Our customers pump down small vessels in batches, seal them off and start again; today they do it one vessel at a time, by hand.
We want an automatic turbo pumping station that takes ten at once.

1. Volume is 40 a year, with a build cost of at most €40,000. There is no money for moulds, dies or casting patterns.
2. We are a vacuum-equipment workshop. Only one shared machine can mill work longer than a metre.
3. Ten KF25 connections, in two groups of five, each shut on its own. Vessels stand upright on them, up to 70 mm across, 400 mm tall and 2 kg. The connections lie 650 to 850 mm above the floor.
4. Clean and empty, the manifold reaches 1e-6 mbar, with at least 100 l/s of nitrogen pumping speed there.
5. One start command runs the whole cycle, ten batches a day for ten years.
6. If power or compressed air fails, every valve in the vacuum line shuts and stays shut.
7. If the turbo rotor seizes at full speed, the pump stays on its mountings and no fragment gets out.
8. Users bake the manifold at 100 °C with their own heating tapes.
9. We must be able to change the turbo's bearings in our own workshop.
10. Site services: 400 V three-phase with neutral, 16 A; air at 6 bar; water at 15 to 25 °C and 3 bar, 2 l/min. One 16 m³/h, 550 W backing pump stands in the service corridor. It needs a switched supply and a KF25 connection at the rear.
11. Controls sit in a standard 19-inch rack (panels 482.6 mm wide, holes 465 mm apart), worked from the front.
12. Without vessels, the station fits within 1,700 mm wide, 1,450 mm deep and 1,050 mm high, weighs under 260 kg, and levels on floors that are out by 20 mm.

**Design reasoning**

**Where ten vessels can stand**

Vessels 70 across need a pitch a little above that, so I take 85. With a gap of 280 between the groups, the end ports lie 960 apart, and the manifold comes to 1,110 over its end blanks. Across the front, beside the rack, it won't fit: the rack bay with its posts takes 570 and the right post 40, which makes 1,720 before any bolt heads, against 1,700 allowed. So the manifold runs front to rear along the right side, the rack stands front left and the turbo between them. The frame is 1,500 x 1,200.

The vessels are tall, so nothing may cross above them. Each port valve hangs below its connection, which faces up at 755. The port axis is 48.5 from the side rail, so a 70 vessel clears it by 13.5. Top, front and right stay open; folded panels close the left and rear.

**100 l/s round a corner**

The duct from valve axis to manifold axis is 396 long. At 100 bore it passes 12.1 x 10³/39.6 = 306 l/s as a long tube and 911 l/s at its mouth, together 229. In series with a 650 l/s pump that leaves 169 l/s. A 70 bore would leave 75, which fails. I use 104 x 2 stainless tube for manifold and duct, with CF100 flanges and copper gaskets. Valve and adapter cost some more, and I estimate 150 l/s at the manifold.

The main valve is a disc that lifts off a 118 seat. At 55 lift the opening round its edge is π x 118 x 55 = 20,400 mm², nearly twice the bore. The open disc still stands in front of the upper half of the side outlet. Lifting it clear takes 103. Shell, bellows and cylinder would all grow, to about 1,090 high, which is over the limit. I accept the loss.

**The pump, and a rotor that may seize**

A sealed turbo that goes back to its supplier for bearings fails need 9, so we build our own. A bearing at the inlet end would put grease in the high vacuum. Instead the rotor is a bell that hangs over a tower, with both bearings on the backing side. They are greased hybrid bearings of an ordinary size, 15 x 32 x 9.

At 36,000 rpm the 91 tip radius runs at 343 m/s. The inlet row sweeps 188 cm², on which 2,180 l/s of nitrogen falls; if three molecules in ten are caught, that is 650 l/s. Nine stages follow one another, their blades falling from 35 to 10 degrees. I estimate 250 MPa at the bell's rim. 6061 yields at about 275, so the rotor is 7075-T6, turned and five-axis milled in one piece. It sits on a 1:20 taper with 0.03 of grip.

With an inertia of 0.0073 kg m² the rotor stores 52 kJ. Stopped in 10 ms, it gives 0.0073 x 3,770/0.01 = 2.75 kN m. The eight casing screws on a 230 circle take 3 kN each. The four legs, on a 164 square, take 5.9 kN each at the top of 76 mm, so each end is pried with 225 N m. Over half the leg's 27 flats that pulls its M12 bolt with 17 kN, or 200 MPa. The bolts pass right through the two bearers, with a boss welded between the flanges at each, so that both flanges share the moment. The casing is 3.5 mm stainless, and a screen covers the inlet.

**What shuts when power or air goes**

The small valves are easy. A spring squeezed by 14 at 8.5 N/mm holds 119 N against 47 N of atmosphere on a 24.4 ring. Air opens them.

The main disc sees 1.26 kN on its 126 ring. Air inside the bellows helps by 0.19 kN. A spring for the rest would have to yield another 55 under what a 63 cylinder has left at 6 bar, about 420 N. That means 7.6 N/mm and some 195 of deflection, for which there is no height. So the cylinder is double acting, and a check valve and a 0.75 l reservoir feed its pilot. After one closing stroke about 4.6 bar remains, which holds with 1.6 kN. The price is that the valve stays shut only while the reservoir keeps its pressure. A lever dumps the reservoir before service, and a gauge shows that it is empty.

Need 6 sets no such limit, so before release the main valve must get a larger cylinder with a closing spring after all. The spring's force and its fit in the 76 left under 1,050, with the feet raised by 22, have still to be worked out.

Sliding stem seals leak as they wear, so welded bellows seal every stem.

One backing pump must serve two jobs. A hose and a roughing valve bypass the turbo. While the ports are roughed, the backing valve shuts and the turbo runs on its closed foreline, which a gauge watches.

**Making forty a year**

With no tooling money, everything comes from stock. The frame is sawn S235 channel, 60 x 40 x 5, with 40 square tube above, welded and powder coated. Shelves, trays and panels are laser cut and folded. Valve bodies and pipework are turned and milled 304, TIG welded, with their seal faces turned after welding where heat would pull them. To hold the cost, one small valve serves all twelve places, which makes 480 a year from one set of programs, and the main valve uses a catalogue air cylinder. Only the manifold tube, 1,050 long, needs the shared long mill.

Gauges, pilots, clamps, switchgear, controller, inverter and motor are bought. The three rack units unplug at their rear walls and slide out forwards, the power unit once its earth wire is undone.

Welded frames scatter. The manifold therefore hangs on two M12 studs with 6 of play each way in the top bar, and shims fill the 3 of room above each panel. With about 540 N of manifold, valves and vessels, 309 N of it on the rear stud, the bar carries 75 N m at that stud's hole, about 60 MPa.

**Order of assembly**

The frame is welded, coated and given its feet. The spindle is built into the pump base. The rotor goes on warm, is drawn home by its nut and balanced in its own bearings. Stator halves and spacers are laid in turn from below, and the casing is lowered over them. The pump is bolted to its bearers and the main valve to the pump. The manifold is bolted to the duct first, and only then do the hanger nuts take its weight. Valves, foreline, water and rack follow, then the rear panels, then wiring and air while the left side is open, and the left panel last.

**Check against the brief**

1. Cost: not costed; parts and hours have to be priced against the €40,000 before release. Stock material, the shared small valve and the catalogue cylinder serve it. No moulds, dies or patterns: met.
2. Long milling: met, one piece.
3. Ports: met. Ten KF25 at 755, within 650 to 850, in two groups, each with its own valve; 15 between neighbouring vessels.
4. Vacuum: to be tested. I expect 5e-7 mbar and 150 l/s at the manifold, but only about 9 l/s through each port.
5. Cycle: the controller is to run it from one start, but its program isn't in the model yet, and the time a batch takes has to be worked out against ten a day. Ten years is some 36,500 strokes; I estimate 100,000 for the main bellows, to be tested. The life of the small valves' bellows and of the bearing grease is still to be worked out.
6. Shutting: missed by the main valve, which on loss of air stays shut only while its reservoir holds. The small valves meet it, and on loss of power all do.
7. Seizure: to be tested, both mountings and containment. The bolt stress is a hand sum without preload or shear, and the casing has no sum against fragments yet; both are needed before release.
8. Baking: to be tested. Seals are FKM and the loom at the ports is silicone, but the pilots and polyurethane air tubes sit close to the heated valves. How hot they get must be calculated first; if it is above their ratings, the tubes must change to PTFE and the pilots move away from the valves.
9. Bearings: met, with bearings of a catalogue size and puller threads in the rotor, though main valve, casing, stators and rotor must come off, and the rotor is balanced again afterwards.
10. Services: met. About 1,500 W with the backing pump and 6 A of the 16 in the fullest phase; 1.5 l/min of water, out of 2, carries 300 W with a rise of 3 K. A contactor switches the backing pump's socket in the rear panel, and its KF25 port is at the rear too.
11. Rack: met. The panels are 482.6 wide, and their holes lie 465 apart on the standard rows, 22 from each panel's edge; at 26 or 10 they would miss those rows by 4. The power panel is five rack units high, 5 x 44.45 - 0.8 = 221.4, the drive and operator panels four, 177, and the gauge panel two, 88.1. With a power panel of four units its shelf would have to sit 17 higher, where the uprights have no slots. The 15 units leave 17 open above and below.
12. Size: met in width and depth at 1,500 x 1,276, over handles and rear port, against 1,700 x 1,450. The height is 952 now, but the main valve's closing spring has still to fit under the limit. Mass is estimated at 230 kg, to be weighed. The feet let the frame down by 7, until their studs meet the sill's upper flange, and up by 22, so a floor 20 out is met.

The model doesn't have the main valve's change yet: it still has the double-acting cylinder without a closing spring.

design.py (build123d, millimetres) builds the pieces and their assembly, and ends with product, the parts list, where each made piece names the folder of its shop programs. Its other words: bodies: what moves as one, the first standing still; joins: how the copies of a body hold; joints: a tree, each at 0 in the pose drawn; holds_by: the pair that keeps a setting, or hand, or load; stops: copies that meet at the end of a range; springs: their two ends; cables: drawn only; order: each copy with the way it comes from, and how far; show: about six seconds of the product at work; yearly: how many are made in a year; spec: the ratings, loads, sizes and flows of such a product; drives: what moves each axis; tools: tool points with their payload; harnesses: wires and cables with their ends, holds and runs, cut to length. Part 1 of 7:

FILE: design.py
"""Automatic turbomolecular pumping station with ten valved ports."""

import math
from collections import namedtuple

from build123d import *


X, Y, Z = Vector(1, 0, 0), Vector(0, 1, 0), Vector(0, 0, 1)
UP = (Align.CENTER, Align.CENTER, Align.MIN)
BOTH = (-1, 1)

# Frame: the origin lies on the floor under its front left corner
WIDTH, DEPTH, SILL_Z, POST_H = 1500, 1200, 100, 700
TUBE, TUBE_WALL, TUBE_R = 40, 2.5, 4
SILL_H, SILL_WALL = 60, 5
DECK_Z = SILL_Z + SILL_H
HEAD_Z = DECK_Z + POST_H
RACK_OPENING, REAR_POST_X, CROSS_SILL_Y = 490, 1005, 378
RACK_POST_X = TUBE + RACK_OPENING
SPAN = DEPTH - 2 * TUBE
BAR_W, BAR_H, BAR_WALL, ANGLE, ANGLE_WALL = 60, 20, 2, 35, 4
FOOT_IN, FOOT_Y, FOOT_BOSS_D, FOOT_BOSS_H = 145, 22, 26, 20
LIFT_HOLE_IN, LIFT_HOLE_Z = 300, 38
UPRIGHT_W, UPRIGHT_LIP, UPRIGHT_T, UPRIGHT_YS = 45, 12, 2, (112, 292)
SLOT_Z, SLOT_PITCH, SLOTS = 195, 50, 13
REBATE_W, REBATE_T, REBATE_L, REBATE_IN, REBATE_HOLES = 20, 3, POST_H - 16, 10, 334  # strips on the posts, behind the panels

# Side panels
PANEL_T, PANEL_LIP, PANEL_SIDE_LIP, PANEL_GAP, PANEL_SCREW_IN = 1.2, 27, 9, 2, 18
RIVETS = {4: (6, 9, 1, 8.5, 4.5), 6: (9, 13, 1.5, 12, 6.5)}  # rivet nuts: hole, head, its height, length as set, thread
RIVET_HEAD = RIVETS[6][2]
PANEL_PLAY, PANEL_SHIM = 3, (16, 7)  # a panel slides in with this room above it, which slotted shims (side, slot) then fill
PANEL_H = POST_H - RIVET_HEAD - PANEL_PLAY
SIDE_SCREWS = (320, 800)
REAR_SCREWS = (250, 800, 1130, 1290)
REAR_BAYS = ((TUBE, REAR_POST_X), (REAR_POST_X + TUBE, WIDTH - TUBE))
SPARE_HOLE = (1280, 397)
INLET_XS, INLET_Z = (590, 640, 690), 260  # mains, backing pump, air

# 19 inch rack: u runs from its middle, v from each panel's lower edge
RACK_X, RACK_W, RACK_HOLES, FASCIA_Y, FASCIA_T = TUBE + RACK_OPENING / 2, 482.6, 465, 1, 3
CASE_Y = FASCIA_Y + FASCIA_T
STRIP_W, STRIP_T = 22, 6
FASCIAS = {"power": (176.8, 221.4), "drive": (399, 177), "gauge": (576.8, 88.1), "operator": (665.7, 177)}  # lower edge, height: 5, 4, 2 and 4 rack units of 44.45, less 0.8
ROW_IN = 21.8  # the middle hole of a rack unit
RACK_ROWS = {unit: (ROW_IN, h - ROW_IN) for unit, (_, h) in FASCIAS.items()}
SHEET, SHELF_LIP, SHELF_BOLT, CLINCH_HOLE = 1.5, 26, 14, 4.2
SHELF_SHIM = 0.5  # chosen to suit the welded uprights
SHELF_ZS = [SLOT_Z + k * SLOT_PITCH + SHELF_BOLT for k in (0, 4, 10)]
LONG_SHELF, SHORT_SHELF = (60, 470), (48, 320)
CASE_W, CASE_LIP, CASE_SCREW_Z = 410, 22, 13
CASES = {"power": (SHELF_ZS[0], 165, 480), "drive": (SHELF_ZS[1], 160, 300), "gauge": (582, 74, 240)}  # floor, height, depth
LIP_STUDS = (-170, 0, 170)
CONNECTORS = {"Mains connector": ("power", 0, 45, "M23 6"), "Backing pump connector": ("power", 60, 45, "M12 power 4"), "Drive feed connector": ("power", 120, 45, "M17 4"),
              "Power control connector": ("power", -170, 45, "M23 7"), "Drive inlet connector": ("drive", 50, 45, "M17 4"), "Drive outlet connector": ("drive", 110, 45, "M17 7"),
              "Drive control connector": ("drive", -45, 45, "M12 8"), "Gauge control connector": ("gauge", 60, 23, "M12 5"), "Pirani connector": ("gauge", -140, 23, "M12 4"),
              "Cold cathode connector": ("gauge", -110, 53, "M12 4")}  # unit, u, height and plug; the three units unplug and slide out
SHELLS = {"M8": (8, 7), "M12": (12, 9), "M17": (17, 10), "M23": (23, 12)}  # a round socket's diameter, and how deep its plug goes in
RECEPTACLES, ENTRY_THREAD, SOCKET_H = {"M12": (16, 19, 14), "M17": (20, 24, 22), "M23": (20, 25, 24)}, 9, 10  # thread, flats and height on a panel
GLANDS = {"flow": (-176, 12), "air": (-152, 12), "fore gauge": (-128, 12), "power": (-98, 16), "drive": (-66, 16), "gauge": (-34, 16)}  # u and thread in the control shelf
GLAND_SIZES, GLAND_Y, GLAND_PLAY = {12: (15, 19, 4.8), 16: (19, 22, 7)}, 301, 0.3  # flats, height and bore as tightened
LOCKNUTS = {20: ("Connector nut", 26, 6), 16: ("Gland nut", 20, 5), 12: ("Small gland nut", 17, 5)}
HANDLE_U, HANDLE_PITCH, HANDLE_V, HANDLE_FOOT = 215, 96, {"power": 128.2, "drive": 86}, (21, 24, 10)
EAR, EAR_T, EAR_LIP, EAR_SCREW = 30, 2, 16, 20
EAR_VS = {**{unit: v + HANDLE_PITCH / 2 for unit, v in HANDLE_V.items()}, "gauge": 60}  # under the handles' upper screws, or on studs
SCREEN_AT, SCREEN, SCREEN_CUT, SCREEN_CLIPS, STOP_AT = (-60, 88.3), (236, 165), (222, 152), 150, (177, 95.3)
READOUT_US, READOUT, GAUGE_V = (-56, 51), (77, 23), 52
KEY_SPOTS = [(u, GAUGE_V + 11 * s) for u in (-178, -154, -130, 110, 134, 158) for s in BOTH]
GAUGE_BOARD, GAUGE_BOARD_U, GAUGE_POSTS, GAUGE_ROCKER_AT = (376, 44), -10, (-192, -116, -3, 96, 172), (192, 40)
DISPLAY_AT, DISPLAY, DISPLAY_CUT, KEYPAD_AT = (-91, 112), (66, 42), (62, 38), (-91, 62)
BUTTON_US, BUTTON_V, ROCKER_U, LED_US, LED_V = (0, 59), 55, 118, (4, 56, 108), 118
ROCKER_CUT, SMALL_ROCKER_CUT = (22, 28.5), (13, 19.2)
BREAKER_AT, BREAKER_SCREW, LAMP_U, LAMP_VS = (-86, 127.2), 40, 78, (89.2, 129.2, 169.2)
ROCKER, SMALL_ROCKER, TOGGLE = (18, 24), (10, 16), (50, 7, 18)
BUTTON_TRAVEL, BUTTON_FOOT, ROCKER_TILT, ROCKER_PIVOT, TOGGLE_SWING, TOGGLE_PIVOT = 3, (6, 8), 15, -2, 70, 71
PILLAR_L, PILLAR_THREAD, POWER_RAIL_Y, RAIL_STUD = 65, 10, 300, 165
PILLAR_ENDS = [((0, 0, 0), Z), ((0, 0, PILLAR_L), -Z)]
INVERTER_AT, INVERTER_STUDS, FAN_AT, FAN_PITCH = (-60, 180), (160, 110), (-110, 82), 71.5
RESISTOR_AT, RESISTOR, RESISTOR_STUDS = (160, 160), (60, 165, 30), [(0, 75 * s, 0) for s in BOTH]
CONTROL_RAIL_Y, CONTROL_RAIL_STUD, VALVE_BOARD_AT, VALVE_BOARD, STANDOFF, BOARD_T = 229, 200, (63, 90), (160, 80), 12, 1.6
VALVE_BOARD_POSTS = [(74 * a, 34 * b, 0) for a in (-1, 0, 1) for b in BOTH]
PLUG_PITCH = 3.5
VALVE_PLUGS = {"supply": (63, -30), "inputs 1": (-37, -30), "inputs 2": (37, -30), "coils 1": (-37, 30), "coils 2": (37, 30)}
GAUGE_PLUGS = {"supply": (97, -16), "cold cathode": (80, -16), "pirani": (26, -16), "controller": (-12, -16)}
TRAY_EARTHS = {"power": {"power case": (160, 75), "power cover bond": (-60, 130), "0 V bond": (-120, 130), "control bond": (-170, 130), "frame bond": (150, 110)},
               "drive": {"drive case": (50, 115), "inverter bond": (15, 115), "drive fascia bond": (85, 115), "drive cover bond": (-20, 135)}}  # a stud for each wire
FASCIA_EARTHS = {"power": (140, 89.2), "drive": (160, 100)}
BEARER_EARTHS = {"bearer": (535, 0), "inlet": (1085, 180), "rear panel bond": (1120, 180)}  # y, and the way of the lug
RAIL_H, RAIL_T = 7.5, 1
STRIP = {"shut switch": "24VS SHUT", "open switch": "24VS OPEN", "flow": "24VS FLOW", "air": "24VS AIR", "fore gauge": "24VS 0V FORE", "0 V": "0V 0V 0V",
         "power": "0V 24V K1 K2 TRIP PE", "24 V": "24V 24V 24V 24V 24V PE", "drive": "24VU 0V 24VU READY RUN", "gauge": "24VU 0V ROUGH HIGH AGND"}  # the nets on the terminal strip's ways
WAYS = [(cable, net) for cable, nets in STRIP.items() for net in nets.split()]
DEVICES = {"breaker": (53.4, 85, 68, 45, 44), "terminals": (48, 48, 42, 16, 34), "earth": (24, 48, 42, 16, 34), "contactor": (45, 58, 73, 35, 51),
           "overload": (45, 80, 70, 45, 48), "fuses": (41, 72, 58, 40, 36), "supply": (40, 125, 113, 105, 100), "controller": (110, 100, 70, 64, 52),
           "extension": (70, 100, 70, 64, 52), "strip": (4.2 * len(WAYS), 48, 42, 16, 34), "DC fuses": (16.4, 72, 58, 40, 36)}  # wide, high, deep, nose, shoulder
THROUGH_WAYS = {"terminals": 8, "earth": 4, "fuses": 5, "strip": len(WAYS), "DC fuses": 2}  # way 1 has clamp 1f at the front and 1r at the rear
CLAMPS = {**{kind: [" ".join(f"{k + 1}{side}" for k in range(ways)) for side in "fr"] for kind, ways in THROUGH_WAYS.items()},
          "breaker": ["2 4 6", "1 3 5"], "contactor": ["2 2b 4 4b 6 6b", "1 1b 3 3b 5 5b", "A1 A1b A2 A2b"], "overload": ["1 3 5", "2 4 6", "97 98 95 96"], "supply": ["L N PE", "P1 P2 M1 M2 M3"],
          "controller": ["AM AI0 AI1 AI2 2L 2Lb 2M Q0 Q1 Q2 Q3 Q4 Q5 Q6 Q7 Q8 Q9", "L M FE 1M I0 I1 I2 I3 I4 I5 I6 I7 I8 I9 I10 I11 I12 I13", "A B"],
          "extension": ["Q1 Q2 Q3 Q4 Q5 Q6 Q7 Q8 L", "Q9 Q10 Q11 Q12 Q13 Q14 Q15 Q16 M"]}  # front row, rear row and upper tier, from the left; each clamp takes one wire
ENTRY_Z, ENTRY_DROP, TIER_PITCH, NETWORK_SOCKET = 33, 8, 8, (11.9, 6.9, 13)  # RJ45 to IEC 60603-7
POWER_GEAR = {"G1": ("Power supply-1", "supply", -135), "B1": ("Overload relay-1", "overload", -92), "K1": ("Contactor-1", "contactor", -46), "K2": ("Contactor-2", "contactor", 0),
              "F1": ("Fuse block-1", "fuses", 44), "X1": ("Terminal block-1", "terminals", 90), "XE": ("Earth terminal block-1", "earth", 130)}  # copy, kind and u on the rail
CONTROL_GEAR = {"X2": ("Terminal strip-1", "strip", -114), "F2": ("DC fuse block-1", "DC fuses", -22), "A1": ("Controller-1", "controller", 46), "A2": ("Controller extension-1", "extension", 137)}
DUCT_W, DUCT_H, DUCT_WALL, DUCT_PITCH, DUCT_SLOT, DUCT_SKIRT, DUCT_BARB = 25, 60, 1.5, 20, 10, 5, 0.5
DUCTS = {"power": ((-150, 186), (-150, 402), 188), "control": ((-190, 151), (-10, 307), 225)}  # u and y where the front and rear lengths start, and u of the length that joins them
DUCT_STUDS = {name: [(u, y) for start, y in (front, rear) for u in (start + DUCT_PITCH, cross)] for name, (front, rear, cross) in DUCTS.items()}
INVERTER_CLAMPS, INVERTER_CLAMP_Z, INVERTER_BODY = {"L": -48, "N": -40, "B1": -22, "B2": -14, "PE": 4, "U": 22, "V": 30, "W": 38, "E": 46}, 45, (143, 122, 72)  # y on its right side
INVERTER_HEADERS = {"remote": (10, 40, "pluggable 3.81 7", 30, 13), "thermistor": (55, 40, "pluggable 3.81 2", 11, 13), "fan": (-50, 30, "JST XH 2", 9, 7.5),
                    "display": (-31, -40, "JST XH 4", 14, 7.5), "lamps": (18, -5, "JST XH 6", 19, 7.5), "buttons": (52, -5, "JST XH 5", 16.5, 7.5)}  # place, plug and size on its top
HEADER_H, SCREEN_BACK, SCREEN_PLUGS = 7, 36, {"supply": (-40, 45), "network": (30, 45)}
ROCKER_TABS, SMALL_ROCKER_TABS, TAB_L = [(5.5 * a, 7 * b, -26) for a in BOTH for b in BOTH], [(0, 4 * s, -18) for s in BOTH], 8
GROMMET_AT, GROMMET_HOLE, GROMMET_LIP = (-223.5, UPRIGHT_YS[1]), (56, 28), 2  # the sensor harness and its plugs pass both long shelves
EDGING_L, EDGING_H, EDGING_T, EDGED_LIPS = 80, 6, 1, ((1, 1, 285), (1, -1, 350), (0, 1, 630))  # under the loom: which upright, which lip and how high
POLE_JOINTS, POLE_SEAM, TOGGLE_SLOT = [(s * DEVICES["breaker"][0] / 6, 0) for s in BOTH], 0.8, (3, 12)  # the breaker's three poles, whose levers a bar ties
FRAME_EARTH_X, SILL_HOLE_Y, PUMP_EARTH, PANEL_EARTH, LUG_T = 550, 30, (0, 100, 0), (540, 220), 1
COVER_EARTHS = {"power": (-150, 330), "drive": (-40, 130)}  # u and y

# Flanges: KF to ISO 2861 (outside, recess, tube, bore), CF100 to ISO 3669, ISO-F160 to ISO 1609
KF25, KF40, KF_RECESS, WEB, STUB, SWING_BOLT = (40, 26.2, 28, 24), (55, 41.2, 44, 40), 2.5, 3.9, 34, 15.5
RINGS, RING_H = {"KF25": (26, 24, 28), "KF40": (41, 40, 42), "ISO160": (152.9, 150, 158.1)}, 8  # centring rings: lip, bore, web
CF_OD, CF_T, CF_CIRCLE, CF_BOLTS, CF_RECESS, CF_KNIFE, CF_SOCKET = 152, 20, 130.3, 16, 120.6, 115.3, 10
CF_FLOOR, CF_TIP, CF_FLANK = 1.2, 0.65, 20
ISO_OD, ISO_T, ISO_CIRCLE, ISO_BOLTS, ISO_RECESS, ISO_DEEP = 225, 16, 200, 8, 153, 4.5

# Turbo pump: heights run from the underside of its base
PUMP_X, PUMP_Y, LEG_H, LEG_PITCH, LEG_FROM_WEB, LEG_FLATS, LEG_STUD = 948, 360, 76, 164, 22, 27, 22
LEG_THREAD, LEG_TAP, LEG_BOSS_D = (16, 1.5), 24, 28
PUMP_Z = DECK_Z + LEG_H
BEARER_XS = [PUMP_X + s * LEG_PITCH / 2 - LEG_FROM_WEB for s in BOTH]
BASE_R, BASE_H, RIB_ROOT, RIB_Z, RIB_PITCH, RIB_GAP, RIBS = 135, 152, 126, 28, 16, 6, 8
CASING_R, CASING_BORE_R, CASING_FOOT, CASING_CIRCLE, BAND_Z, INLET_H = 103, 99.5, 12, 230, 294, 334
STACK_Z, ROW_GAP, TIP_GAP, BLADE_T, BLADE_LAND, RIM_R, RIM_OUT_R = 156, 1.5, 1, 1, 0.3, 92, 96.5
TIP_R = RIM_R - TIP_GAP
ROWS = {"outlet": (10, 3.5, 4), "middle": (22, 6.5, 3), "inlet": (35, 10.5, 2)}  # blade angle, row height, stages
BLADES, ROOT_RS = {"outlet": 26, "middle": 36, "inlet": 32}, {"outlet": 66, "middle": 57, "inlet": 48}
STAGES = [kind for kind, (_, _, count) in ROWS.items() for _ in range(count)]
STAGE_H = {kind: 2 * (h + ROW_GAP) for kind, (_, h, _) in ROWS.items()}
STAGE_ZS = [STACK_Z + sum(STAGE_H[kind] for kind in STAGES[:k]) for k in range(len(STAGES))]
STACK_TOP = STACK_Z + sum(STAGE_H[kind] for kind in STAGES)
ROTOR_ZS = {kind: [z + 1.5 * h + ROW_GAP for z, k in zip(STAGE_ZS, STAGES) if k == kind] for kind, (_, h, _) in ROWS.items()}
BELL_Z, ROTOR_TOP, ROTOR_WEB, HUB_R, WELL_R = STACK_Z + 3, STACK_TOP - ROW_GAP, (218, 244), 12, 34
TRIM_HOLES, TRIM_CIRCLE, TRIM_Z, TRIM_THREAD, TRIM_SCREW, PULLER_CIRCLE, PULLER_THREAD = 12, 82, 215, 7, 5, 40, 12
HEAD_SKIRT, CAP_FLOOR, STACK_GAP, STACK_SPIGOT_R = 3, 4, 0.6, 94
SKIRT_GAPS, SEALED_STAGES = {"outlet": 1.2, "middle": 0.3, "inlet": 0.3}, 3  # a ring under each of the lowest skirts keeps backing gas from passing behind the stack
HUB_BORE, HUB_TAPER, HUB_GRIP = 14, 1 / 20, 0.03  # the shaft's cone is ground to suit its rotor, which stands 0.6 off the hub sleeve when cold
RPM = 36000  # the tips run at 343 m/s
BEARING_ZS, BEARING_W, PRELOAD_H = (22, 190), 9, 1.2
BEARING_SEAT_R, BEARING_FLOATS = 16.05, (0.5, 0.1)  # the outer rings ride on the damping rings, clear of their bores and shoulders
STATOR_SEAT_R = 29.955  # the stator is shrunk in, 0.09 tight
MOTOR_Z, MOTOR_H, MAGNET_Z, MAGNET_H, COLUMN_H, TOWER_CIRCLE, HUB_NUT_Z = 60, 60, 70, 40, 136, 74, 252
FLOOR_Z, SPIGOT_Z, WINDING_Z, HOUSING_CIRCLE, SPINDLE_FLANGE, RETAINER_H, HUB_SEAT_Z = 34, 18, 40, 104, 8, 9, 210
TOWER_TOP, COLLAR_Z = BEARING_ZS[1] + BEARING_W + RETAINER_H, MAGNET_Z + MAGNET_H
DAMPER_ZS = [[z + BEARING_W / 2 + 2 * s for s in BOTH] for z in BEARING_ZS]
SHAFT_TAIL, SHAFT_NOSE, GRIND_RELIEF = (BEARING_ZS[0] + 1.5, 13), (HUB_NUT_Z - 3, HUB_NUT_Z + 14), 1.5  # shoulder and tip of each thread
SHAFT_FLATS, SHAFT_END_R, SHAFT_END = 7, 3.9, 6  # a hexagon at each end holds the shaft while the far nut is turned
SHAFT_SEATS = [(15.006, SHAFT_TAIL[0], BEARING_ZS[0] + BEARING_W), (20.04, MAGNET_Z - 1, COLLAR_Z), (15.006, HUB_SEAT_Z - 1, BEARING_ZS[1])]  # k5, s6, k5: diameter, free end, shoulder
SHAFT_CONE = (HUB_SEAT_Z - 1, SHAFT_NOSE[0])
SPOT_FACE, OUTLET_Z, OUTLET_L, OUTLET_CIRCLE, SOCKET_Z, CAP_CIRCLE, LEAD_Z, WINDING_R = 120, 64, 55, 66, 50, 50, 52, 26
PURGE_Z, WATER_X, WATER_Z, WATER_CROSS_Y, WATER_PLUG_X, VENT_Z, VENT_SEAT = 44, 45, 14, 60, 112, 264, 100.5
MOTOR_PLUG, SOCKET_CIRCLE, SOCKET_FLANGE, SOCKET_TAIL, SOCKET_TOP = (34, 0, 24), 38, 5, 12, 14
VENT_GROOVE, VENT_HOLE, VENT_MOUTH = (5, 1.6), 4, (-20, 0, 34)
PLATE_Z, PLATE_ANGLE, TAG_Z, TAG_ANGLE, WATER_TAG_Z, WATER_TAG_ANGLE = 232, -117, 141, -100, 8, -63

# Main valve and manifold
LINE_Z, PIPE_R, PIPE_WALL = 705, 52, 2
ADAPTER_Z = PUMP_Z + INLET_H + WEB
SEAT_Z, SEAT_T, SEAT_STEP, SEAT_BORE, SEAT_CIRCLE, SEAT_SCREWS, NECK_R, NECK_FLANGE = 636, 16, 6, 118, 145, 20, 63.5, 7
SEAT_FACE_R = 68  # a raised face, which a tool reaches through the top flange
SHELL_R, SHELL_WALL, SHELL_TOP, SIDE_FACE = 79.5, 3, 768, 109
BONNET_R, BONNET_T, BONNET_CIRCLE, BONNET_H = 96, 12, 174, 32
BONNET_Z = SHELL_TOP + BONNET_T
DISC_Z, DISC_H, MAIN_STROKE, STEM_H, GUIDE_H = SEAT_Z + SEAT_T, 22, 55, 78, 47
WELD_PLAY, LIP_T, LIP_H = 0.1, 0.5, 2  # the bellows are edge welded to thin lips by micro-plasma
BUSH_OVERSIZE = 0.04  # sintered bushes come s7 outside and go into H7 seats on a sizing mandrel, which leaves their bores H7
BONNET_SPIGOT, GUIDE_FLANGE, CYLINDER_PILOT, BREATHER_Z, GUIDE_BUSH = 3, 5, 4, 17, (25, 30, 25)
DISC_R, DOVETAIL_R, DOVETAIL, DOVETAIL_ENTRY, STEM_FLATS, STEM_STUD, ROD_THREAD = 69, 63, 60, 8.5, (22, 12), 13, 23
ROD_FLATS = (17, 10)  # with the disc held and pushed up to its guide, they stand above the bonnet for a spanner
BELLOWS_Z = BONNET_Z - BONNET_SPIGOT - LIP_H
MAIN_BELLOWS = (39, 59, BELLOWS_Z - DISC_Z - DISC_H)  # bore, outside, length when shut
CYLINDER_Z, CYLINDER_W, CYLINDER_CAP, BARREL_H, TIE_PITCH = BONNET_Z + BONNET_H, 75, 25, 87, 56.5
CYLINDER_STROKE = 60  # longer than the valve's, so that the seat stops the disc
MAIN_PILOT_SIZE, MAIN_PILOT_AT, PILOT_SCREW_X, PILOT_SCREWS, REED_X = (35, 22, 67), (-30.5, -48.5, 48), -18, (55, 78), 12  # from the barrel's foot
REED_Z = (BARREL_H + CYLINDER_STROKE) / 2 - MAIN_STROKE  # the middle of the piston when the valve is shut
PILOT_PORTS, PILOT_EXHAUSTS, PILOT_SIDE = {"pilot lift": 30, "pilot shut": 56, "pilot supply": 8}, (41, 58), MAIN_PILOT_SIZE[0] / 2
PILOT_RECESS, SLOT_LIP, SLOT_DEEP, SLOT_NUT = 2.5, 1.5, 6, (7, 14, 4)  # the pilot is screwed to nuts in a T-slot of the barrel's profile
PILOT_FIXINGS = [(PILOT_SCREW_X - MAIN_PILOT_AT[0], PILOT_RECESS - MAIN_PILOT_SIZE[1] / 2, z - MAIN_PILOT_AT[2]) for z in PILOT_SCREWS]
MANIFOLD_X, MANIFOLD_Y, MANIFOLD_HALF = 1275, 625, 535
PORT_X, PORT_PITCH, PORT_FIRST, PORTS_A_SIDE = 1411.5, 85, 140, 5
PORT_YS = sorted(MANIFOLD_Y + s * (PORT_FIRST + k * PORT_PITCH) for s in BOTH for k in range(PORTS_A_SIDE))
HANGER_YS, HANGER_TOP, COLD_GAUGE_Y, PIRANI_X = (265, 895), 90, 515, 1088
BRANCH_Y, NECK_ANGLE, CF_FACE = 480, 60, 90  # the duct takes the shortest way to the manifold that passes behind the roughing valve
NECK_WAY = X.rotate(Axis.Z, NECK_ANGLE)
NECK_L = (BRANCH_Y - PUMP_Y) / NECK_WAY.Y
ELBOW_X = PUMP_X + NECK_L * NECK_WAY.X
MANIFOLD_VENT_Y, HANGER_D, HANGER_THREAD = 900, 22, 24
HANGER_WASHER, PIRANI_H = (13, 37, 3), 34
SOCKETS = {"Pirani head": ((18, 0, 56), X, "M12 4"), "Cold cathode head": ((125, 0, 37), X, "M12 4"), "Pressure switch": ((0, 0, 28), Z, "M12 4"), "Flow switch": ((0, -12, 22), -Y, "M8 3"),
           "Vent coil": ((140, 0, 34), X, "M8 3"), "Main pilot coil": ((-38, 0, -42), -Z, "M8 3"), "Reed switch": ((0, 2.5, 4), Y, "M8 3")}  # foot, way and plug of the socket on each unit
HANGER_FLOAT = 6  # each way in the bar, so that the studs hang plumb wherever the welded line lies
PORT_LABEL, PORT_LABEL_ANGLE = (28, 24), 33  # length and arc
PORT_HOLE, MANIFOLD_CROTCH, HEADER_CROTCH = KF25[2] + WELD_PLAY, 12, 5  # the mitres of a tee meet in a radius

# KF25 angle valve: z runs from the crossing of its ports toward the actuator
LEG, BODY_R, SQUARE, SQUARE_R, SCREW_PITCH = 50, 24, 50, 4, 40
POPPET_Z, POPPET_T, BONNET_SEAT, BODY_TOP, BORE_FLOOR, PISTON_Z, PISTON_T, BARREL_TOP = -15, 6, 26, 30, 46, 48, 8, 86
STROKE, PILOT_Z, PILOT_L, BANJO_MOUTH = 8, 38, 26, (15, 0, 10)
THROAT_R, CHAMBER_R, RECESS_R = 10, 18, 22
COIL_TABS = {"plus": (19, -11, 20), "minus": (32, -11, 10), "onward": (19, 11, 20)}  # the plus tab passes through the coil's head, for the link to the next valve
STUB_SHOULDER = 19  # the side stub butts here and is welded through its own bore, clear of the chamber
BODY_FLANGE, CAP_THREAD, CAP_H, STEM_BUSH, STEM_BUSH_Z, BREATHER_SLOT = 8, 10, 5, (8, 14, 8), 37.5, (3, 1)
SPRING_Z, SPRING_L, SPRING_FREE, SPRING_OD, SPRING_WIRE, SPRING_COILS = PISTON_Z + PISTON_T, 28, 42, 25, 2.5, 4
STEM_TIP, STEM_R, POPPET_SEAL_R, POPPET_CORNER, POPPET_VENT = SPRING_Z + 9, 3.97, 12.2, 0.4, 1.5
POPPET_VENTS = [(0, s * POPPET_SEAL_R + 1.1, POPPET_Z) for s in BOTH]  # a notch vents each corner of the dovetail
VALVE_BELLOWS = (12, 24, BONNET_SEAT - LIP_H - POPPET_Z - POPPET_T)  # bore, outside, length when shut
STUB_FACE = PORT_X - LEG - WEB - MANIFOLD_X

# Backing line, water and air
FORE_Z, BACKING_Y = PUMP_Z + OUTLET_Z, 834
FORE_START, FORE_END, REDUCER_L = PUMP_Y + SPOT_FACE + OUTLET_L + WEB, BACKING_Y - LEG - WEB, 45
FORE_GAUGE_Y, FORE_GAUGE_FACE = 660, 48
HEADER_X = PUMP_X + SIDE_FACE + WEB + LEG
HEADER_START, HEADER_END, STAY_T, STAY_SCREW = 760, 1235, 3, 13
STAY_W, STAY_H, STAY_LIP, STAY_FLOAT, U_BOLT_AT, U_BOLT_R, U_BOLT_L = 88, 62, 36, 4, 24, KF25[2] / 2 + 3, 28
HOSE_LEAN, HOSE_R, HOSE_CUFF = 25, 290, 16
HOSE_WAY = -Z.rotate(Axis.X, HOSE_LEAN)
WATER_BLOCK, WATER_BLOCK_Y, WATER_PORT, RETURN_X, RETURN_LEAN, BALL_Z, FLOW_SWITCH_L = (40, 64, 30), 77, 16, 4, 25, 18, 32
WATER_SCREWS = (-6, 12)
REGULATOR_AT, AIR_BLOCK_AT, AIR_BLOCK, AIR_OUTLETS, AIR_SCREW, GALLERY_Z = (934, 440), (940, 570), (82, 30, 30), (-27, -9, 9, 27), 22, 20
RESERVOIR_AT, RESERVOIR_D, RESERVOIR_L, RESERVOIR_Z, RESERVOIR_PORT, CHECK_VALVE_L = (490, 390), 76, 190, 48, 16, 32
DUMP_L, DUMP_BALL_Z, DUMP_BORE, GAUGE_TEE_L, GAUGE_TEE_PORT, DIAL_D, DIAL_Z = 36, 14, 5, 40, (0, 14, 24), 39, 29
RESERVOIR_PORTS = [(s * RESERVOIR_PORT, RESERVOIR_L / 2, RESERVOIR_Z) for s in BOTH]
AIR_MAIN = [(1455, 187, 560), (1455, 266, 552), (1455, 428, 526), (1455, 590, 500), (1455, 875, 480), (1438, 965, 493), (1411, 1025, 506), (1372, 1095, 520)]
AIR_BRANCHES, MAIN_D, TEE_L, TEE_REACH, TEE_SOCKET, TEE_FORK = (2, 1, 1, 1, 2, 1, 1, 1), 14, 16, 14, 5, 44
PILOT_TUBE, FITTING_BORES, FITTING_L, ELBOW_MOUTH, AIR_INLET_MOUTH = 4, {4: 3, 6: 5.2, 8: 5.5}, 18, (18, 0, 13), (8, 0, -37)

# What the harnesses are tied to
LOOM_Y, LOOM_TIES, SHEAF_Y, SHEAF_TIES = 26, (838, 1058, 1190), CROSS_SILL_Y + TUBE / 4, (725, 780)
MOUNT_W, MOUNT_H, TIE_SLOT = 20, 6, (5.5, 2)
SADDLE, SADDLE_FLOOR, SADDLE_H, SADDLE_YS, PILLAR_SADDLE_X, PILLAR_SADDLE_H = (22, 16), 3, 9, (145, 205), 588, 27  # screwed saddles carry the loom's weight
STRAP_Z, STRAP_R, STRAP_T, LOOM_LANE_X, BAR_LANE = 72, 23, 1.2, 58, 16

# Fasteners
CAP_HEADS = {4: (7, 3), 5: (8.5, 4), 6: (10, 5), 8: (13, 6)}  # head, key
HEXAGONS = {3: (5.5, 2, 2.4), 4: (7, 2.8, 3.2), 5: (8, 3.5, 4.7), 6: (10, 4, 5.2), 8: (13, 5.3, 6.8), 10: (16, 6.4, 8.4), 12: (18, 7.5, 10.8), 16: (24, 10, 14.8)}  # flats, head, nut
FLANGE_NUTS = {5: (11.8, 5), 6: (14.2, 6)}  # flange, height
WASHERS = {6: (6.4, 12, 1.6), 8: (8.4, 16, 1.6), 10: (10.5, 20, 2), 12: (13, 24, 2.5)}
G8, G4 = 9.728, 13.157  # G1/8 and G1/4 to ISO 228
PITCHES = {3: 0.5, 4: 0.7, 5: 0.8, 6: 1, 8: 1.25, 10: 1.5, 12: 1.75, 16: 2, G8: 0.907, G4: 1.337}

# O-rings of FKM (bore, cord), and the width and depth of the groove for each cord
SEALS = {"Bottom cap seal": (36, 2), "Casing seal": (204, 4), "Stack ring": (186, 4), "Stage seal": (193, 1.5), "Damping ring": (31.5, 1.5), "Outlet seal": (46, 3), "Inlet seal": (158, 5.3),
         "Adapter seal": (124, 3), "Main bonnet seal": (150, 4), "Main disc seal": (120, 5), "KF25 seal": (28, 5), "KF40 seal": (42, 5),
         "Poppet seal": (22, 2), "Valve bonnet seal": (40, 1.5), "Stem seal": (7.6, 2), "Piston seal": (30.5, 3), "Piston bore seal": (4.5, 1), "Motor connector seal": (20, 2)}
GROOVES = {1: (1.3, 0.8), 1.5: (2, 1.15), 2: (2.7, 1.5), 3: (4, 2.3), 4: (5.4, 3)}
DOVETAILS = {"Main disc seal": (4.4, 3.9), "Poppet seal": (1.7, 1.55)}  # mouth and depth, for the rings that lift off their seats


# Features that many pieces share

def at(point, z=Z, x=None):
    """A place whose z axis, and x axis if given, point the ways named."""
    return Location(Plane(origin=point, z_dir=z, x_dir=x))


def circle(diameter, count, z=0):
    """Points on a bolt circle, straddling the axes."""
    turns = [math.tau * (k + 0.5) / count for k in range(count)]
    return [(diameter / 2 * math.cos(a), diameter / 2 * math.sin(a), z) for a in turns]


def corners(wide, deep, z=0):
    return [(a * wide / 2, b * deep / 2, z) for a in BOTH for b in BOTH]


def rod(points, way, d, length, mode=Mode.ADD):
    with Locations(*[at(p, way) for p in points]):
        Cylinder(d / 2, length, align=UP, mode=mode)


def drill(points, way, d, depth):
    rod(points, way, d, depth, Mode.SUBTRACT)


def core(d, pitch=None):
    return round(d - (pitch or PITCHES[d]), 1)


def run_out(pitch):
    return math.ceil(2 * pitch)


def tap(points, way, d, depth, pitch=None):
    """Blind threads, whose core holes run two pitches deeper."""
    drill(points, way, d, depth)
    drill(points, way, core(d, pitch), depth + run_out(pitch or PITCHES[d]))


def block(xs, ys, zs, mode=Mode.ADD):
    with Locations((xs[0], ys[0], zs[0])):
        Box(xs[1] - xs[0], ys[1] - ys[0], zs[1] - zs[0], align=Align.MIN, mode=mode)


def slab(wide, deep, z0, z1, r=0, centres=((0, 0),), mode=Mode.ADD):
    with BuildSketch(Plane.XY.offset(z0)) as outline:
        with Locations(*centres):
            RectangleRounded(wide, deep, r) if r else Rectangle(wide, deep)
    extrude(outline.sketch, z1 - z0, mode=mode)


def hexagon(flats, z0, z1, mode=Mode.ADD):
    with BuildSketch(Plane.XY.offset(z0)) as outline:
        RegularPolygon(flats / 2, 6, major_radius=False)
    extrude(outline.sketch, z1 - z0, mode=mode)


def spanner_flats(across, z0, z1):
    slab(6, 20, z0, z1, centres=[((across / 2 + 3) * s, 0) for s in BOTH], mode=Mode.SUBTRACT)


def turn(*outline, mode=Mode.ADD):
    """Revolves an outline of (radius, z) or (radius, z, fillet) about the z axis."""
    with BuildSketch(Plane.XZ) as section:
        with BuildLine():
            Polyline(*[point[:2] for point in outline], close=True)
        make_face()
        for r, z, radius in (point for point in outline if len(point) > 2):
            fillet(section.vertices().sort_by_distance((r, z, 0))[0], radius)
    revolve(section.sketch, Axis.Z, mode=mode)


def groove(r0, r1, z0, z1):
    turn((r0, z0), (r1, z0), (r1, z1), (r0, z1), mode=Mode.SUBTRACT)


def gland(seal):
    """Inside radius, width and depth of an O-ring's groove."""
    bore, cord = SEALS[seal]
    return bore / 2, *(DOVETAILS.get(seal) or GROOVES[cord])


def sunk(seal):
    return gland(seal)[2] / 2


def face_groove(seal, z, way):
    """The ring grips the inner wall, toward which the air presses it."""
    r, wide, deep = gland(seal)
    groove(r, r + wide, z, z + way * deep)


def dovetail(seal, r, z, *corner):
    """The outline of a groove in a face that looks down; its mouth is narrower than the cord, and keeps the ring."""
    mouth, deep = DOVETAILS[seal]
    floor = mouth + 2 * deep / math.tan(math.radians(DOVETAIL))
    return [(r - mouth / 2, z), (r + mouth / 2, z), (r + floor / 2, z + deep, *corner), (r - floor / 2, z + deep, *corner)]


def stud(d, pitch, shoulder, tip):
    """The outline of a male thread, from its relief to its chamfered tip."""
    way, under = math.copysign(1, tip - shoulder), round(0.75 * pitch, 1)
    return [(d / 2 - under, shoulder), (d / 2 - under, shoulder + 2 * way * pitch), (d / 2, shoulder + 2 * way * pitch), (d / 2, tip - way * under), (d / 2 - under, tip)]


def weld_lip(bellows, root, face):
    """The outline of a lip for a bellows' end, from the neck outward."""
    r, back = bellows[1] / 2, face - math.copysign(LIP_T, face - root)
    return [(r - 1.5, root), (r - 1.5, back), (r, back), (r, face)]


def turned(*outline):
    with BuildPart() as piece:
        turn(*outline)
    return piece.part


def sleeve(bore, outside, length):
    return turned((bore / 2, 0), (outside / 2, 0), (outside / 2, length), (bore / 2, length))


def kf_face(size):
    """A KF flange from its recess round to the root of its 15 degree back; the face lies on z = 0 and looks down."""
    outside, recess, tube, _ = size
    back = 3 + (outside - tube) / 2 * math.tan(math.radians(15))
    return [(recess / 2, KF_RECESS), (recess / 2, 0), (outside / 2, 0), (outside / 2, 3), (tube / 2, back)]


def kf_stub(size, length):
    return turned((size[3] / 2, KF_RECESS), *kf_face(size), (size[2] / 2, length), (size[3] / 2, length))


def cf_face():
    """A CF100 flange from the foot of its knife edge round to its back."""
    root = CF_TIP + (CF_RECESS - CF_KNIFE) / 2 * math.tan(math.radians(CF_FLANK))
    return [(CF_KNIFE / 2 - 0.1, CF_FLOOR), (CF_KNIFE / 2, CF_TIP), (CF_RECESS / 2, root), (CF_RECESS / 2, 0), (CF_OD / 2 - 1, 0), (CF_OD / 2, 1), (CF_OD / 2, CF_T - 1), (CF_OD / 2 - 1, CF_T)]


def round_socket(foot, way, plug, high=SOCKET_H):
    d, deep = SHELLS[plug.split()[0]]
    rod([foot], way, d, high)
    drill([Vector(foot) + way * high], -way, d - 2.5, deep)
    rod([foot], way, d - 4.5, high)  # the insert, without its contacts


def blade_tabs(feet, way, wide):
    with Locations(*[at(foot, way, X) for foot in feet]):
        Box(wide, 0.8, TAB_L, align=UP)


def network_socket(mouth):
    with Locations(mouth * Rot(180, 0, 0)):
        Box(*NETWORK_SOCKET, align=UP, mode=Mode.SUBTRACT)
        with Locations((0, -NETWORK_SOCKET[1] / 2)):
            Box(6.2, 5, NETWORK_SOCKET[2], align=UP, mode=Mode.SUBTRACT)  # for the latch


def shroud(place, wide, deep):
    """The header for a plug."""
    with Locations(place):
        Box(wide, deep, HEADER_H, align=UP)
        Box(wide - 1.5, deep - 1.5, HEADER_H, align=UP, mode=Mode.SUBTRACT)


def pan(wide, deep, t, lips):
    """Sheet on z = 0 with lips bent up at -y, +x, +y and -x (0: none); the inside radius is one thickness."""
    front, right, rear, left = (2 * t * bool(h) for h in lips)
    xs, ys = (left - wide / 2, wide / 2 - right), (front - deep / 2, deep / 2 - rear)
    roots = [(sum(xs) / 2, ys[0], 0), (xs[1], sum(ys) / 2, 0), (sum(xs) / 2, ys[1], 0), (xs[0], sum(ys) / 2, 0)]
    with BuildPart() as piece:
        block(xs, ys, (0, t))
        for h, root, out, run in zip(lips, roots, (-Y, X, Y, -X), (xs, ys, xs, ys)):
            if h:
                with BuildSketch(Plane(origin=root, x_dir=out, z_dir=out.cross(Z))):
                    with BuildLine():
                        CenterArc((0, 2 * t), 2 * t, -90, 90)
                        Polyline((2 * t, 2 * t), (2 * t, h), (t, h), (t, 2 * t))
                        CenterArc((0, 2 * t), t, -90, 90)
                        Line((0, t), (0, 0))
                    make_face()
                extrude(amount=(run[1] - run[0]) / 2, both=True)
    return piece.part


# Standard parts

def shank(d, length):
    return [(d / 2, 0), (d / 2, 0.1 * d - length), (0.4 * d, -length), (0, -length)]


def make_cap_screw(d, length):
    head, key = CAP_HEADS[d]
    with BuildPart() as screw:
        turn((0, d), (head / 2 - 0.4, d), (head / 2, d - 0.4), (head / 2, 0), *shank(d, length))
        hexagon(key, 0.45 * d, d, Mode.SUBTRACT)
    return screw.part


def make_button_screw(length):
    with BuildPart() as screw:
        turn((0, 3.3), (2.6, 3.3), (4.4, 2), (5.25, 0.5), (5.25, 0), *shank(6, length))
        hexagon(4, 1, 3.3, Mode.SUBTRACT)
    return screw.part


def make_pan_screw(d, length):
    r, h = {3: (2.8, 2.4), 4: (4, 3.1), 6: (6, 4.6)}[d]
    with BuildPart() as screw:
        turn((0, h), (0.6 * r, h), (r, 0.45 * h), (r, 0), *shank(d, length))
        slab(r, 0.2 * r, 0.4 * h, h, mode=Mode.SUBTRACT)
        slab(0.2 * r, r, 0.4 * h, h, mode=Mode.SUBTRACT)
    return screw.part


def make_bolt(d, length):
    with BuildPart() as bolt:
        turn((0, 0), *shank(d, length))
        hexagon(HEXAGONS[d][0], 0, HEXAGONS[d][1])
    return bolt.part


def make_nut(d, flats=None, height=None):
    with BuildPart() as nut:
        hexagon(flats or HEXAGONS[d][0], 0, height or HEXAGONS[d][2])
        Hole(d / 2)
    return nut.part


def make_flange_nut(d=6):
    (flange, high), flats = FLANGE_NUTS[d], HEXAGONS[d][0]
    with BuildPart() as nut:
        turn((0, 0), (flange / 2, 0), (flange / 2, 1.1), (flats / 2 - 0.1, 2.1), (0, 2.1))
        hexagon(flats, 0, high)
        Hole(d / 2)
    return nut.part


def make_lock_nut(d):
    flats, _, height = HEXAGONS[d]
    with BuildPart() as nut:
        hexagon(flats, 0, height)
        rod([(0, 0, height)], Z, 0.9 * flats, 0.3 * d)
        Hole(d / 2)
    return nut.part


def make_washer(d):
    return sleeve(*WASHERS[d])


def make_bush(bore, outside, length):
    return sleeve(bore, outside + BUSH_OVERSIZE, length)


def make_o_ring(seal):
    bore, cord = SEALS[seal]
    with BuildPart() as ring:
        Torus((bore + cord) / 2, cord / 2)
    return ring.part


def make_clinch_stud(d=3, length=8):
    return turned((0, 0), *[(r, -z) for r, z in shank(d, length)])


def make_clinch_nut():
    return turned((1.5, -0.9), (CLINCH_HOLE / 2, -0.9), (CLINCH_HOLE / 2, 0), (3.15, 0), (3.15, 1.5), (1.5, 1.5))


def make_rivet_nut(d):
    hole, head, high, length, thread = RIVETS[d]
    return turned((0.6 * d, high), (head / 2, high), (head / 2, 0), (hole / 2, 0), (hole / 2, -length), (d / 2, -length), (d / 2, thread - length), (0.6 * d, thread - length))


def make_foot_base():
    return turned((0, 0), (33, 0), (33, 8), (28, 15), (14, 27), (7, 27), (7, 14), (0, 14))


def make_foot_stud():
    with BuildPart() as stud:
        turn((0, 14), (7, 14), (7, 30), (8, 30), (8, 147), (7, 148), (0, 148))
        hexagon(22, 29, 42)
    return stud.part


def make_centring_ring(size):
    lip, bore, web = RINGS[size]
    with BuildPart() as ring:
        Cylinder(lip / 2, RING_H)
        Cylinder(web / 2, WEB)
        Hole(bore / 2)
    return ring.part


def make_clamp_half(size):
    r, bore = size[0] / 2, size[0] / 2 - 4
    flank = math.tan(math.radians(15))
    mouth, root = (3 + WEB / 2 + flank * (r - radius) for radius in (bore, r + 2))
    with BuildPart() as half:
        Cylinder(r + 7.5, 16)
        block((r, r + 21.5), (-9, 9), (-8, 8))
        rod([(-r - 10, 0, -8)], Z, 12, 16)  # hinge
        turn((0, -8), (bore, -8), (bore, -mouth), (r + 2, -root), (r + 2, root), (bore, mouth), (bore, 8), (0, 8), mode=Mode.SUBTRACT)
        split(bisect_by=Plane.XZ, keep=Keep.BOTTOM)
        block((0, r + 22), (-1, 1), (-8, 8), Mode.SUBTRACT)
        block((r + 13, r + 22), (0, 9), (-2.5, 2.5), Mode.SUBTRACT)
    return half.part


def make_clamp_bolt(size):
    x = size[0] / 2 + SWING_BOLT
    with BuildPart() as bolt:
        rod([(x, 9, 0)], -Y, 5, 34)
        rod([(x, 9, 0)], Y, 10, 4)
        rod([(x, -9, 0)], -Y, 11, 8)  # wing nut
        block((x - 1.5, x + 1.5), (-23, -13), (-13, 13))
    return bolt.part


def make_kf_blank():
    return turned((0, KF_RECESS), *kf_face(KF25), (KF25[2] / 2, 5), (0, 5))


def make_dust_cap():
    r = KF25[0] / 2
    return turned((0, 0), (r, 0), (r, -3.2), (r - 0.5, -3.6), (r - 0.5, -4.5), (r + 0.5, -8), (r + 3, -8), (r + 3, -7), (r + 1.2, -7), (r + 1.2, 0.5), (r, 1.5), (0, 1.5))


def make_push_fitting(tube):
    with BuildPart() as fitting:
        turn((0, -6), (G8 / 2, -6), (G8 / 2, 0), (tube / 2 + 2, 0), (tube / 2 + 2, FITTING_L), (0, FITTING_L))
        hexagon(13, 0, 6)
        Hole(FITTING_BORES[tube] / 2)
        drill([(0, 0, FITTING_L)], -Z, tube, 14)
    return fitting.part


def side_socket(mouth, tube, start):
    """Turns a passage along z, which begins at start, into a push-in socket that looks along x."""
    reach, _, z = mouth
    bore, back = FITTING_BORES[tube], tube / 2 + 2
    rod([mouth], -X, 2 * back, reach + back)
    drill([(0, 0, start)], math.copysign(1, z - start) * Z, bore - 0.1, abs(z - start))
    drill([mouth], -X, bore, reach + bore / 2 + 0.5)
    drill([mouth], -X, tube, reach - 4)


def make_push_elbow(tube):
    with BuildPart() as elbow:
        turn((0, -6), (G8 / 2, -6), (G8 / 2, 0), (3.75, 0), (3.75, ELBOW_MOUTH[2]), (0, ELBOW_MOUTH[2]))
        hexagon(13, 0, 6)
        side_socket(ELBOW_MOUTH, tube, -6)
    return elbow.part

def make_pilot_elbow():
    with BuildPart() as elbow:
        turn((0, -4), (2.5, -4), (2.5, 0), (4.5, 0), (4.5, BANJO_MOUTH[2] + 5), (0, BANJO_MOUTH[2] + 5))
        side_socket(BANJO_MOUTH, PILOT_TUBE, -4)
    return elbow.part


def make_screw_plug():
    with BuildPart() as plug:
        turn((0, -6), (G8 / 2, -6), (G8 / 2, 0), (7, 0), (7, 3), (0, 3))
        hexagon(5, -2, 3, Mode.SUBTRACT)
    return plug.part


# Frame: each length runs along x from 0, with its outer face on y = 0

def channel(length):
    block((0, length), (0, TUBE), (0, SILL_H))
    block((0, length), (SILL_WALL, TUBE), (SILL_WALL, SILL_H - SILL_WALL), Mode.SUBTRACT)


def box_tube(length, wide=TUBE, high=TUBE, wall=TUBE_WALL):
    with BuildSketch(Plane.YZ) as section:
        with Locations((wide / 2, high / 2)):
            RectangleRounded(wide, high, TUBE_R)
            RectangleRounded(wide - 2 * wall, high - 2 * wall, TUBE_R - wall, mode=Mode.SUBTRACT)
    extrude(section.sketch, length)


def mitre(length):
    with BuildSketch() as waste:
        Polygon((0, 0), (2 * TUBE, 2 * TUBE), (0, 2 * TUBE), align=None)
        Polygon((length, 0), (length, 2 * TUBE), (length - 2 * TUBE, 2 * TUBE), align=None)
    extrude(waste.sketch, SILL_H, mode=Mode.SUBTRACT)


def sill(length, screws, feet):
    with BuildPart() as piece:
        channel(length)
        mitre(length)
        if screws:
            drill([(x, PANEL_SCREW_IN, SILL_H) for x in screws], -Z, 9, SILL_WALL)  # wide enough for the welded frame's scatter
        if feet:
            drill([(x, FOOT_Y, 0) for x in (FOOT_IN, length - FOOT_IN)], Z, 17.5, SILL_WALL)
            drill([(x, 0, LIFT_HOLE_Z) for x in (LIFT_HOLE_IN, length - LIFT_HOLE_IN)], Y, 14, SILL_WALL)  # for lifting eyes
    return piece.part


def head_rail(length, screws):
    with BuildPart() as piece:
        box_tube(length)
        mitre(length)
        if screws:
            drill([(x, PANEL_SCREW_IN, 0) for x in screws], Z, RIVETS[6][0], TUBE_WALL)
    return piece.part


def make_front_sill():
    return sill(WIDTH, (), True)


def make_rear_sill():
    return sill(WIDTH, [WIDTH - x for x in REAR_SCREWS], True)


def make_side_sill():
    return sill(DEPTH, SIDE_SCREWS, False)


def make_front_rail():
    return head_rail(WIDTH, ())


def make_rear_rail():
    return head_rail(WIDTH, [WIDTH - x for x in REAR_SCREWS])


def make_side_rail():
    return head_rail(DEPTH, SIDE_SCREWS)


def make_post():
    with BuildPart() as post:
        box_tube(POST_H)
    return post.part


def make_rear_post():
    with BuildPart() as post:
        box_tube(POST_H)
        drill([(FORE_Z - DECK_Z + s * STAY_SCREW, TUBE / 2, 0) for s in BOTH], Z, RIVETS[6][0], TUBE_WALL)
    return post.part


def make_bearer():
    with BuildPart() as bearer:
        channel(SPAN)
        drill([(DEPTH - TUBE - PUMP_Y + s * LEG_PITCH / 2, LEG_FROM_WEB, SILL_H) for s in BOTH], -Z, 13.5, SILL_H)
        drill([(DEPTH - TUBE - WATER_BLOCK_Y, TUBE / 2 + x, SILL_H) for x in WATER_SCREWS], -Z, 5.5, SILL_WALL)  # water block, either side
        drill([(DEPTH - TUBE - y, LEG_FROM_WEB, SILL_H) for y, _ in BEARER_EARTHS.values()], -Z, 5.5, SILL_WALL)
    return bearer.part


def make_leg_boss():
    """Welded between a bearer's flanges, so that both take the moment of a pump leg."""
    return sleeve(14, LEG_BOSS_D, SILL_H - 2 * SILL_WALL)


def make_cross_sill():
    with BuildPart() as piece:
        channel(BEARER_XS[0] - TUBE)
        drill([(FRAME_EARTH_X - TUBE, SILL_HOLE_Y, SILL_H)], -Z, 5.5, SILL_WALL)
        drill([(PILLAR_SADDLE_X - TUBE, SILL_HOLE_Y, SILL_H)], -Z, 4.5, SILL_WALL)
    return piece.part


def make_rack_sill():
    with BuildPart() as piece:
        box_tube(CROSS_SILL_Y - TUBE, TUBE, BAR_H, BAR_WALL)
    return piece.part


def make_top_angle():
    with BuildPart() as angle:
        block((0, SPAN), (0, ANGLE), (0, ANGLE))
        block((0, SPAN), (ANGLE_WALL, ANGLE), (ANGLE_WALL, ANGLE), Mode.SUBTRACT)
    return angle.part


def make_hanger_bar():
    with BuildPart() as bar:
        box_tube(SPAN, BAR_W, BAR_H, BAR_WALL)
        drill([(DEPTH - TUBE - y, BAR_W / 2, 0) for y in HANGER_YS], Z, 12 + 2 * HANGER_FLOAT, BAR_H)
        drill([(DEPTH - TUBE - y, BAR_W / 2, 0) for y in SADDLE_YS], Z, RIVETS[4][0], BAR_WALL)
    return bar.part


def make_upright():
    with BuildPart() as upright:
        add(pan(POST_H, UPRIGHT_W, UPRIGHT_T, (UPRIGHT_LIP, 0, UPRIGHT_LIP, 0)))
        with BuildSketch():
            with Locations(*[(SLOT_Z + k * SLOT_PITCH - DECK_Z - POST_H / 2, 0) for k in range(SLOTS)]):
                SlotOverall(26, 7)
        extrude(amount=UPRIGHT_T, mode=Mode.SUBTRACT)
    return upright.part


def make_rack_strip():
    rows = [FASCIAS[unit][0] + v - DECK_Z for unit in FASCIAS for v in RACK_ROWS[unit]]
    with BuildPart() as strip:
        block((0, STRIP_W), (-STRIP_T / 2, STRIP_T / 2), (0, POST_H))
        drill([((RACK_OPENING - RACK_HOLES) / 2, -STRIP_T / 2, z) for z in rows], Y, 6, STRIP_T)
    return strip.part


def make_panel_strip():
    with BuildPart() as strip:
        slab(REBATE_W, REBATE_L, 0, REBATE_T)
        with GridLocations(0, REBATE_HOLES, 1, 3):
            Hole(3.3)
    return strip.part


def make_foot_boss():
    return sleeve(16, FOOT_BOSS_D, FOOT_BOSS_H)


# Side panels: x runs along the frame, y up and z inward

def side_panel(bay, screws, holes=()):
    middle, mid_z = sum(bay) / 2, DECK_Z + PANEL_H / 2
    with BuildPart() as panel:
        add(pan(bay[1] - bay[0] - 2 * PANEL_GAP, PANEL_H, PANEL_T, [PANEL_LIP, PANEL_SIDE_LIP] * 2))
        drill([(x - middle, -PANEL_H / 2, PANEL_SCREW_IN) for x in screws], Y, 6.6, PANEL_H)
        for x, z, d in holes:
            drill([(x - middle, z - mid_z, 0)], Z, d, PANEL_T)
    return panel.part


def make_left_panel():
    return side_panel((TUBE, DEPTH - TUBE), [DEPTH - y for y in SIDE_SCREWS])


def make_wide_rear_panel():
    mounts = [(x + s * AIR_SCREW, z, 5.5) for x, z in (REGULATOR_AT, AIR_BLOCK_AT, RESERVOIR_AT) for s in BOTH]
    return side_panel(REAR_BAYS[0], REAR_SCREWS[:2], [(x, INLET_Z, 22.3) for x in INLET_XS] + mounts + [(*PANEL_EARTH, 5.5)])


def make_narrow_rear_panel():
    return side_panel(REAR_BAYS[1], REAR_SCREWS[2:], [(HEADER_X, FORE_Z, 44), (*SPARE_HOLE, 12)])


def make_panel_shim():
    """Its slot opens toward -y; its thickness is chosen to suit the welded frame."""
    side, slot = PANEL_SHIM
    with BuildPart() as shim:
        slab(side, side, 0, PANEL_PLAY, 2)
        Hole(slot / 2)
        block((-slot / 2, slot / 2), (-side / 2, 0), (0, PANEL_PLAY), Mode.SUBTRACT)
    return shim.part


# Rack: panels and what they carry have the panel's front on z = 0

def fascia(unit, rounds=(), windows=()):
    low, high = FASCIAS[unit]
    rounds = [*rounds, *[(s * RACK_HOLES / 2, v, 7) for s in BOTH for v in RACK_ROWS[unit]]]
    if unit in CASES:
        rounds += [(u, CASES[unit][0] + CASE_SCREW_Z - low, 3) for u in LIP_STUDS]
    if unit in FASCIA_EARTHS:
        rounds += [(*FASCIA_EARTHS[unit], 5)]
    if unit in HANDLE_V:
        rounds += [(u, HANDLE_V[unit] + v, 4.5) for u, v, _ in corners(2 * HANDLE_U, HANDLE_PITCH)]
    with BuildPart() as panel:
        with BuildSketch():
            RectangleRounded(RACK_W, high, 1.5, align=(Align.CENTER, Align.MIN))
            for u, v, d in rounds:
                with Locations((u, v)):
                    Circle(d / 2, mode=Mode.SUBTRACT)
            for centre, size in windows:
                with Locations(centre):
                    Rectangle(*size, mode=Mode.SUBTRACT)
        extrude(amount=-FASCIA_T)
    return panel.part


def make_power_fascia():
    rounds = [(LAMP_U, v, 22.3) for v in LAMP_VS] + [(BREAKER_AT[0] + s * BREAKER_SCREW, BREAKER_AT[1], 4.5) for s in BOTH]
    return fascia("power", rounds, [(BREAKER_AT, (55, 46))])


def make_drive_fascia():
    rounds = [(u, BUTTON_V, 22.3) for u in BUTTON_US] + [(u, LED_V, 8.2) for u in LED_US] + [(*KEYPAD_AT, 10)]
    return fascia("drive", rounds, [(DISPLAY_AT, DISPLAY_CUT), ((ROCKER_U, BUTTON_V), ROCKER_CUT)])
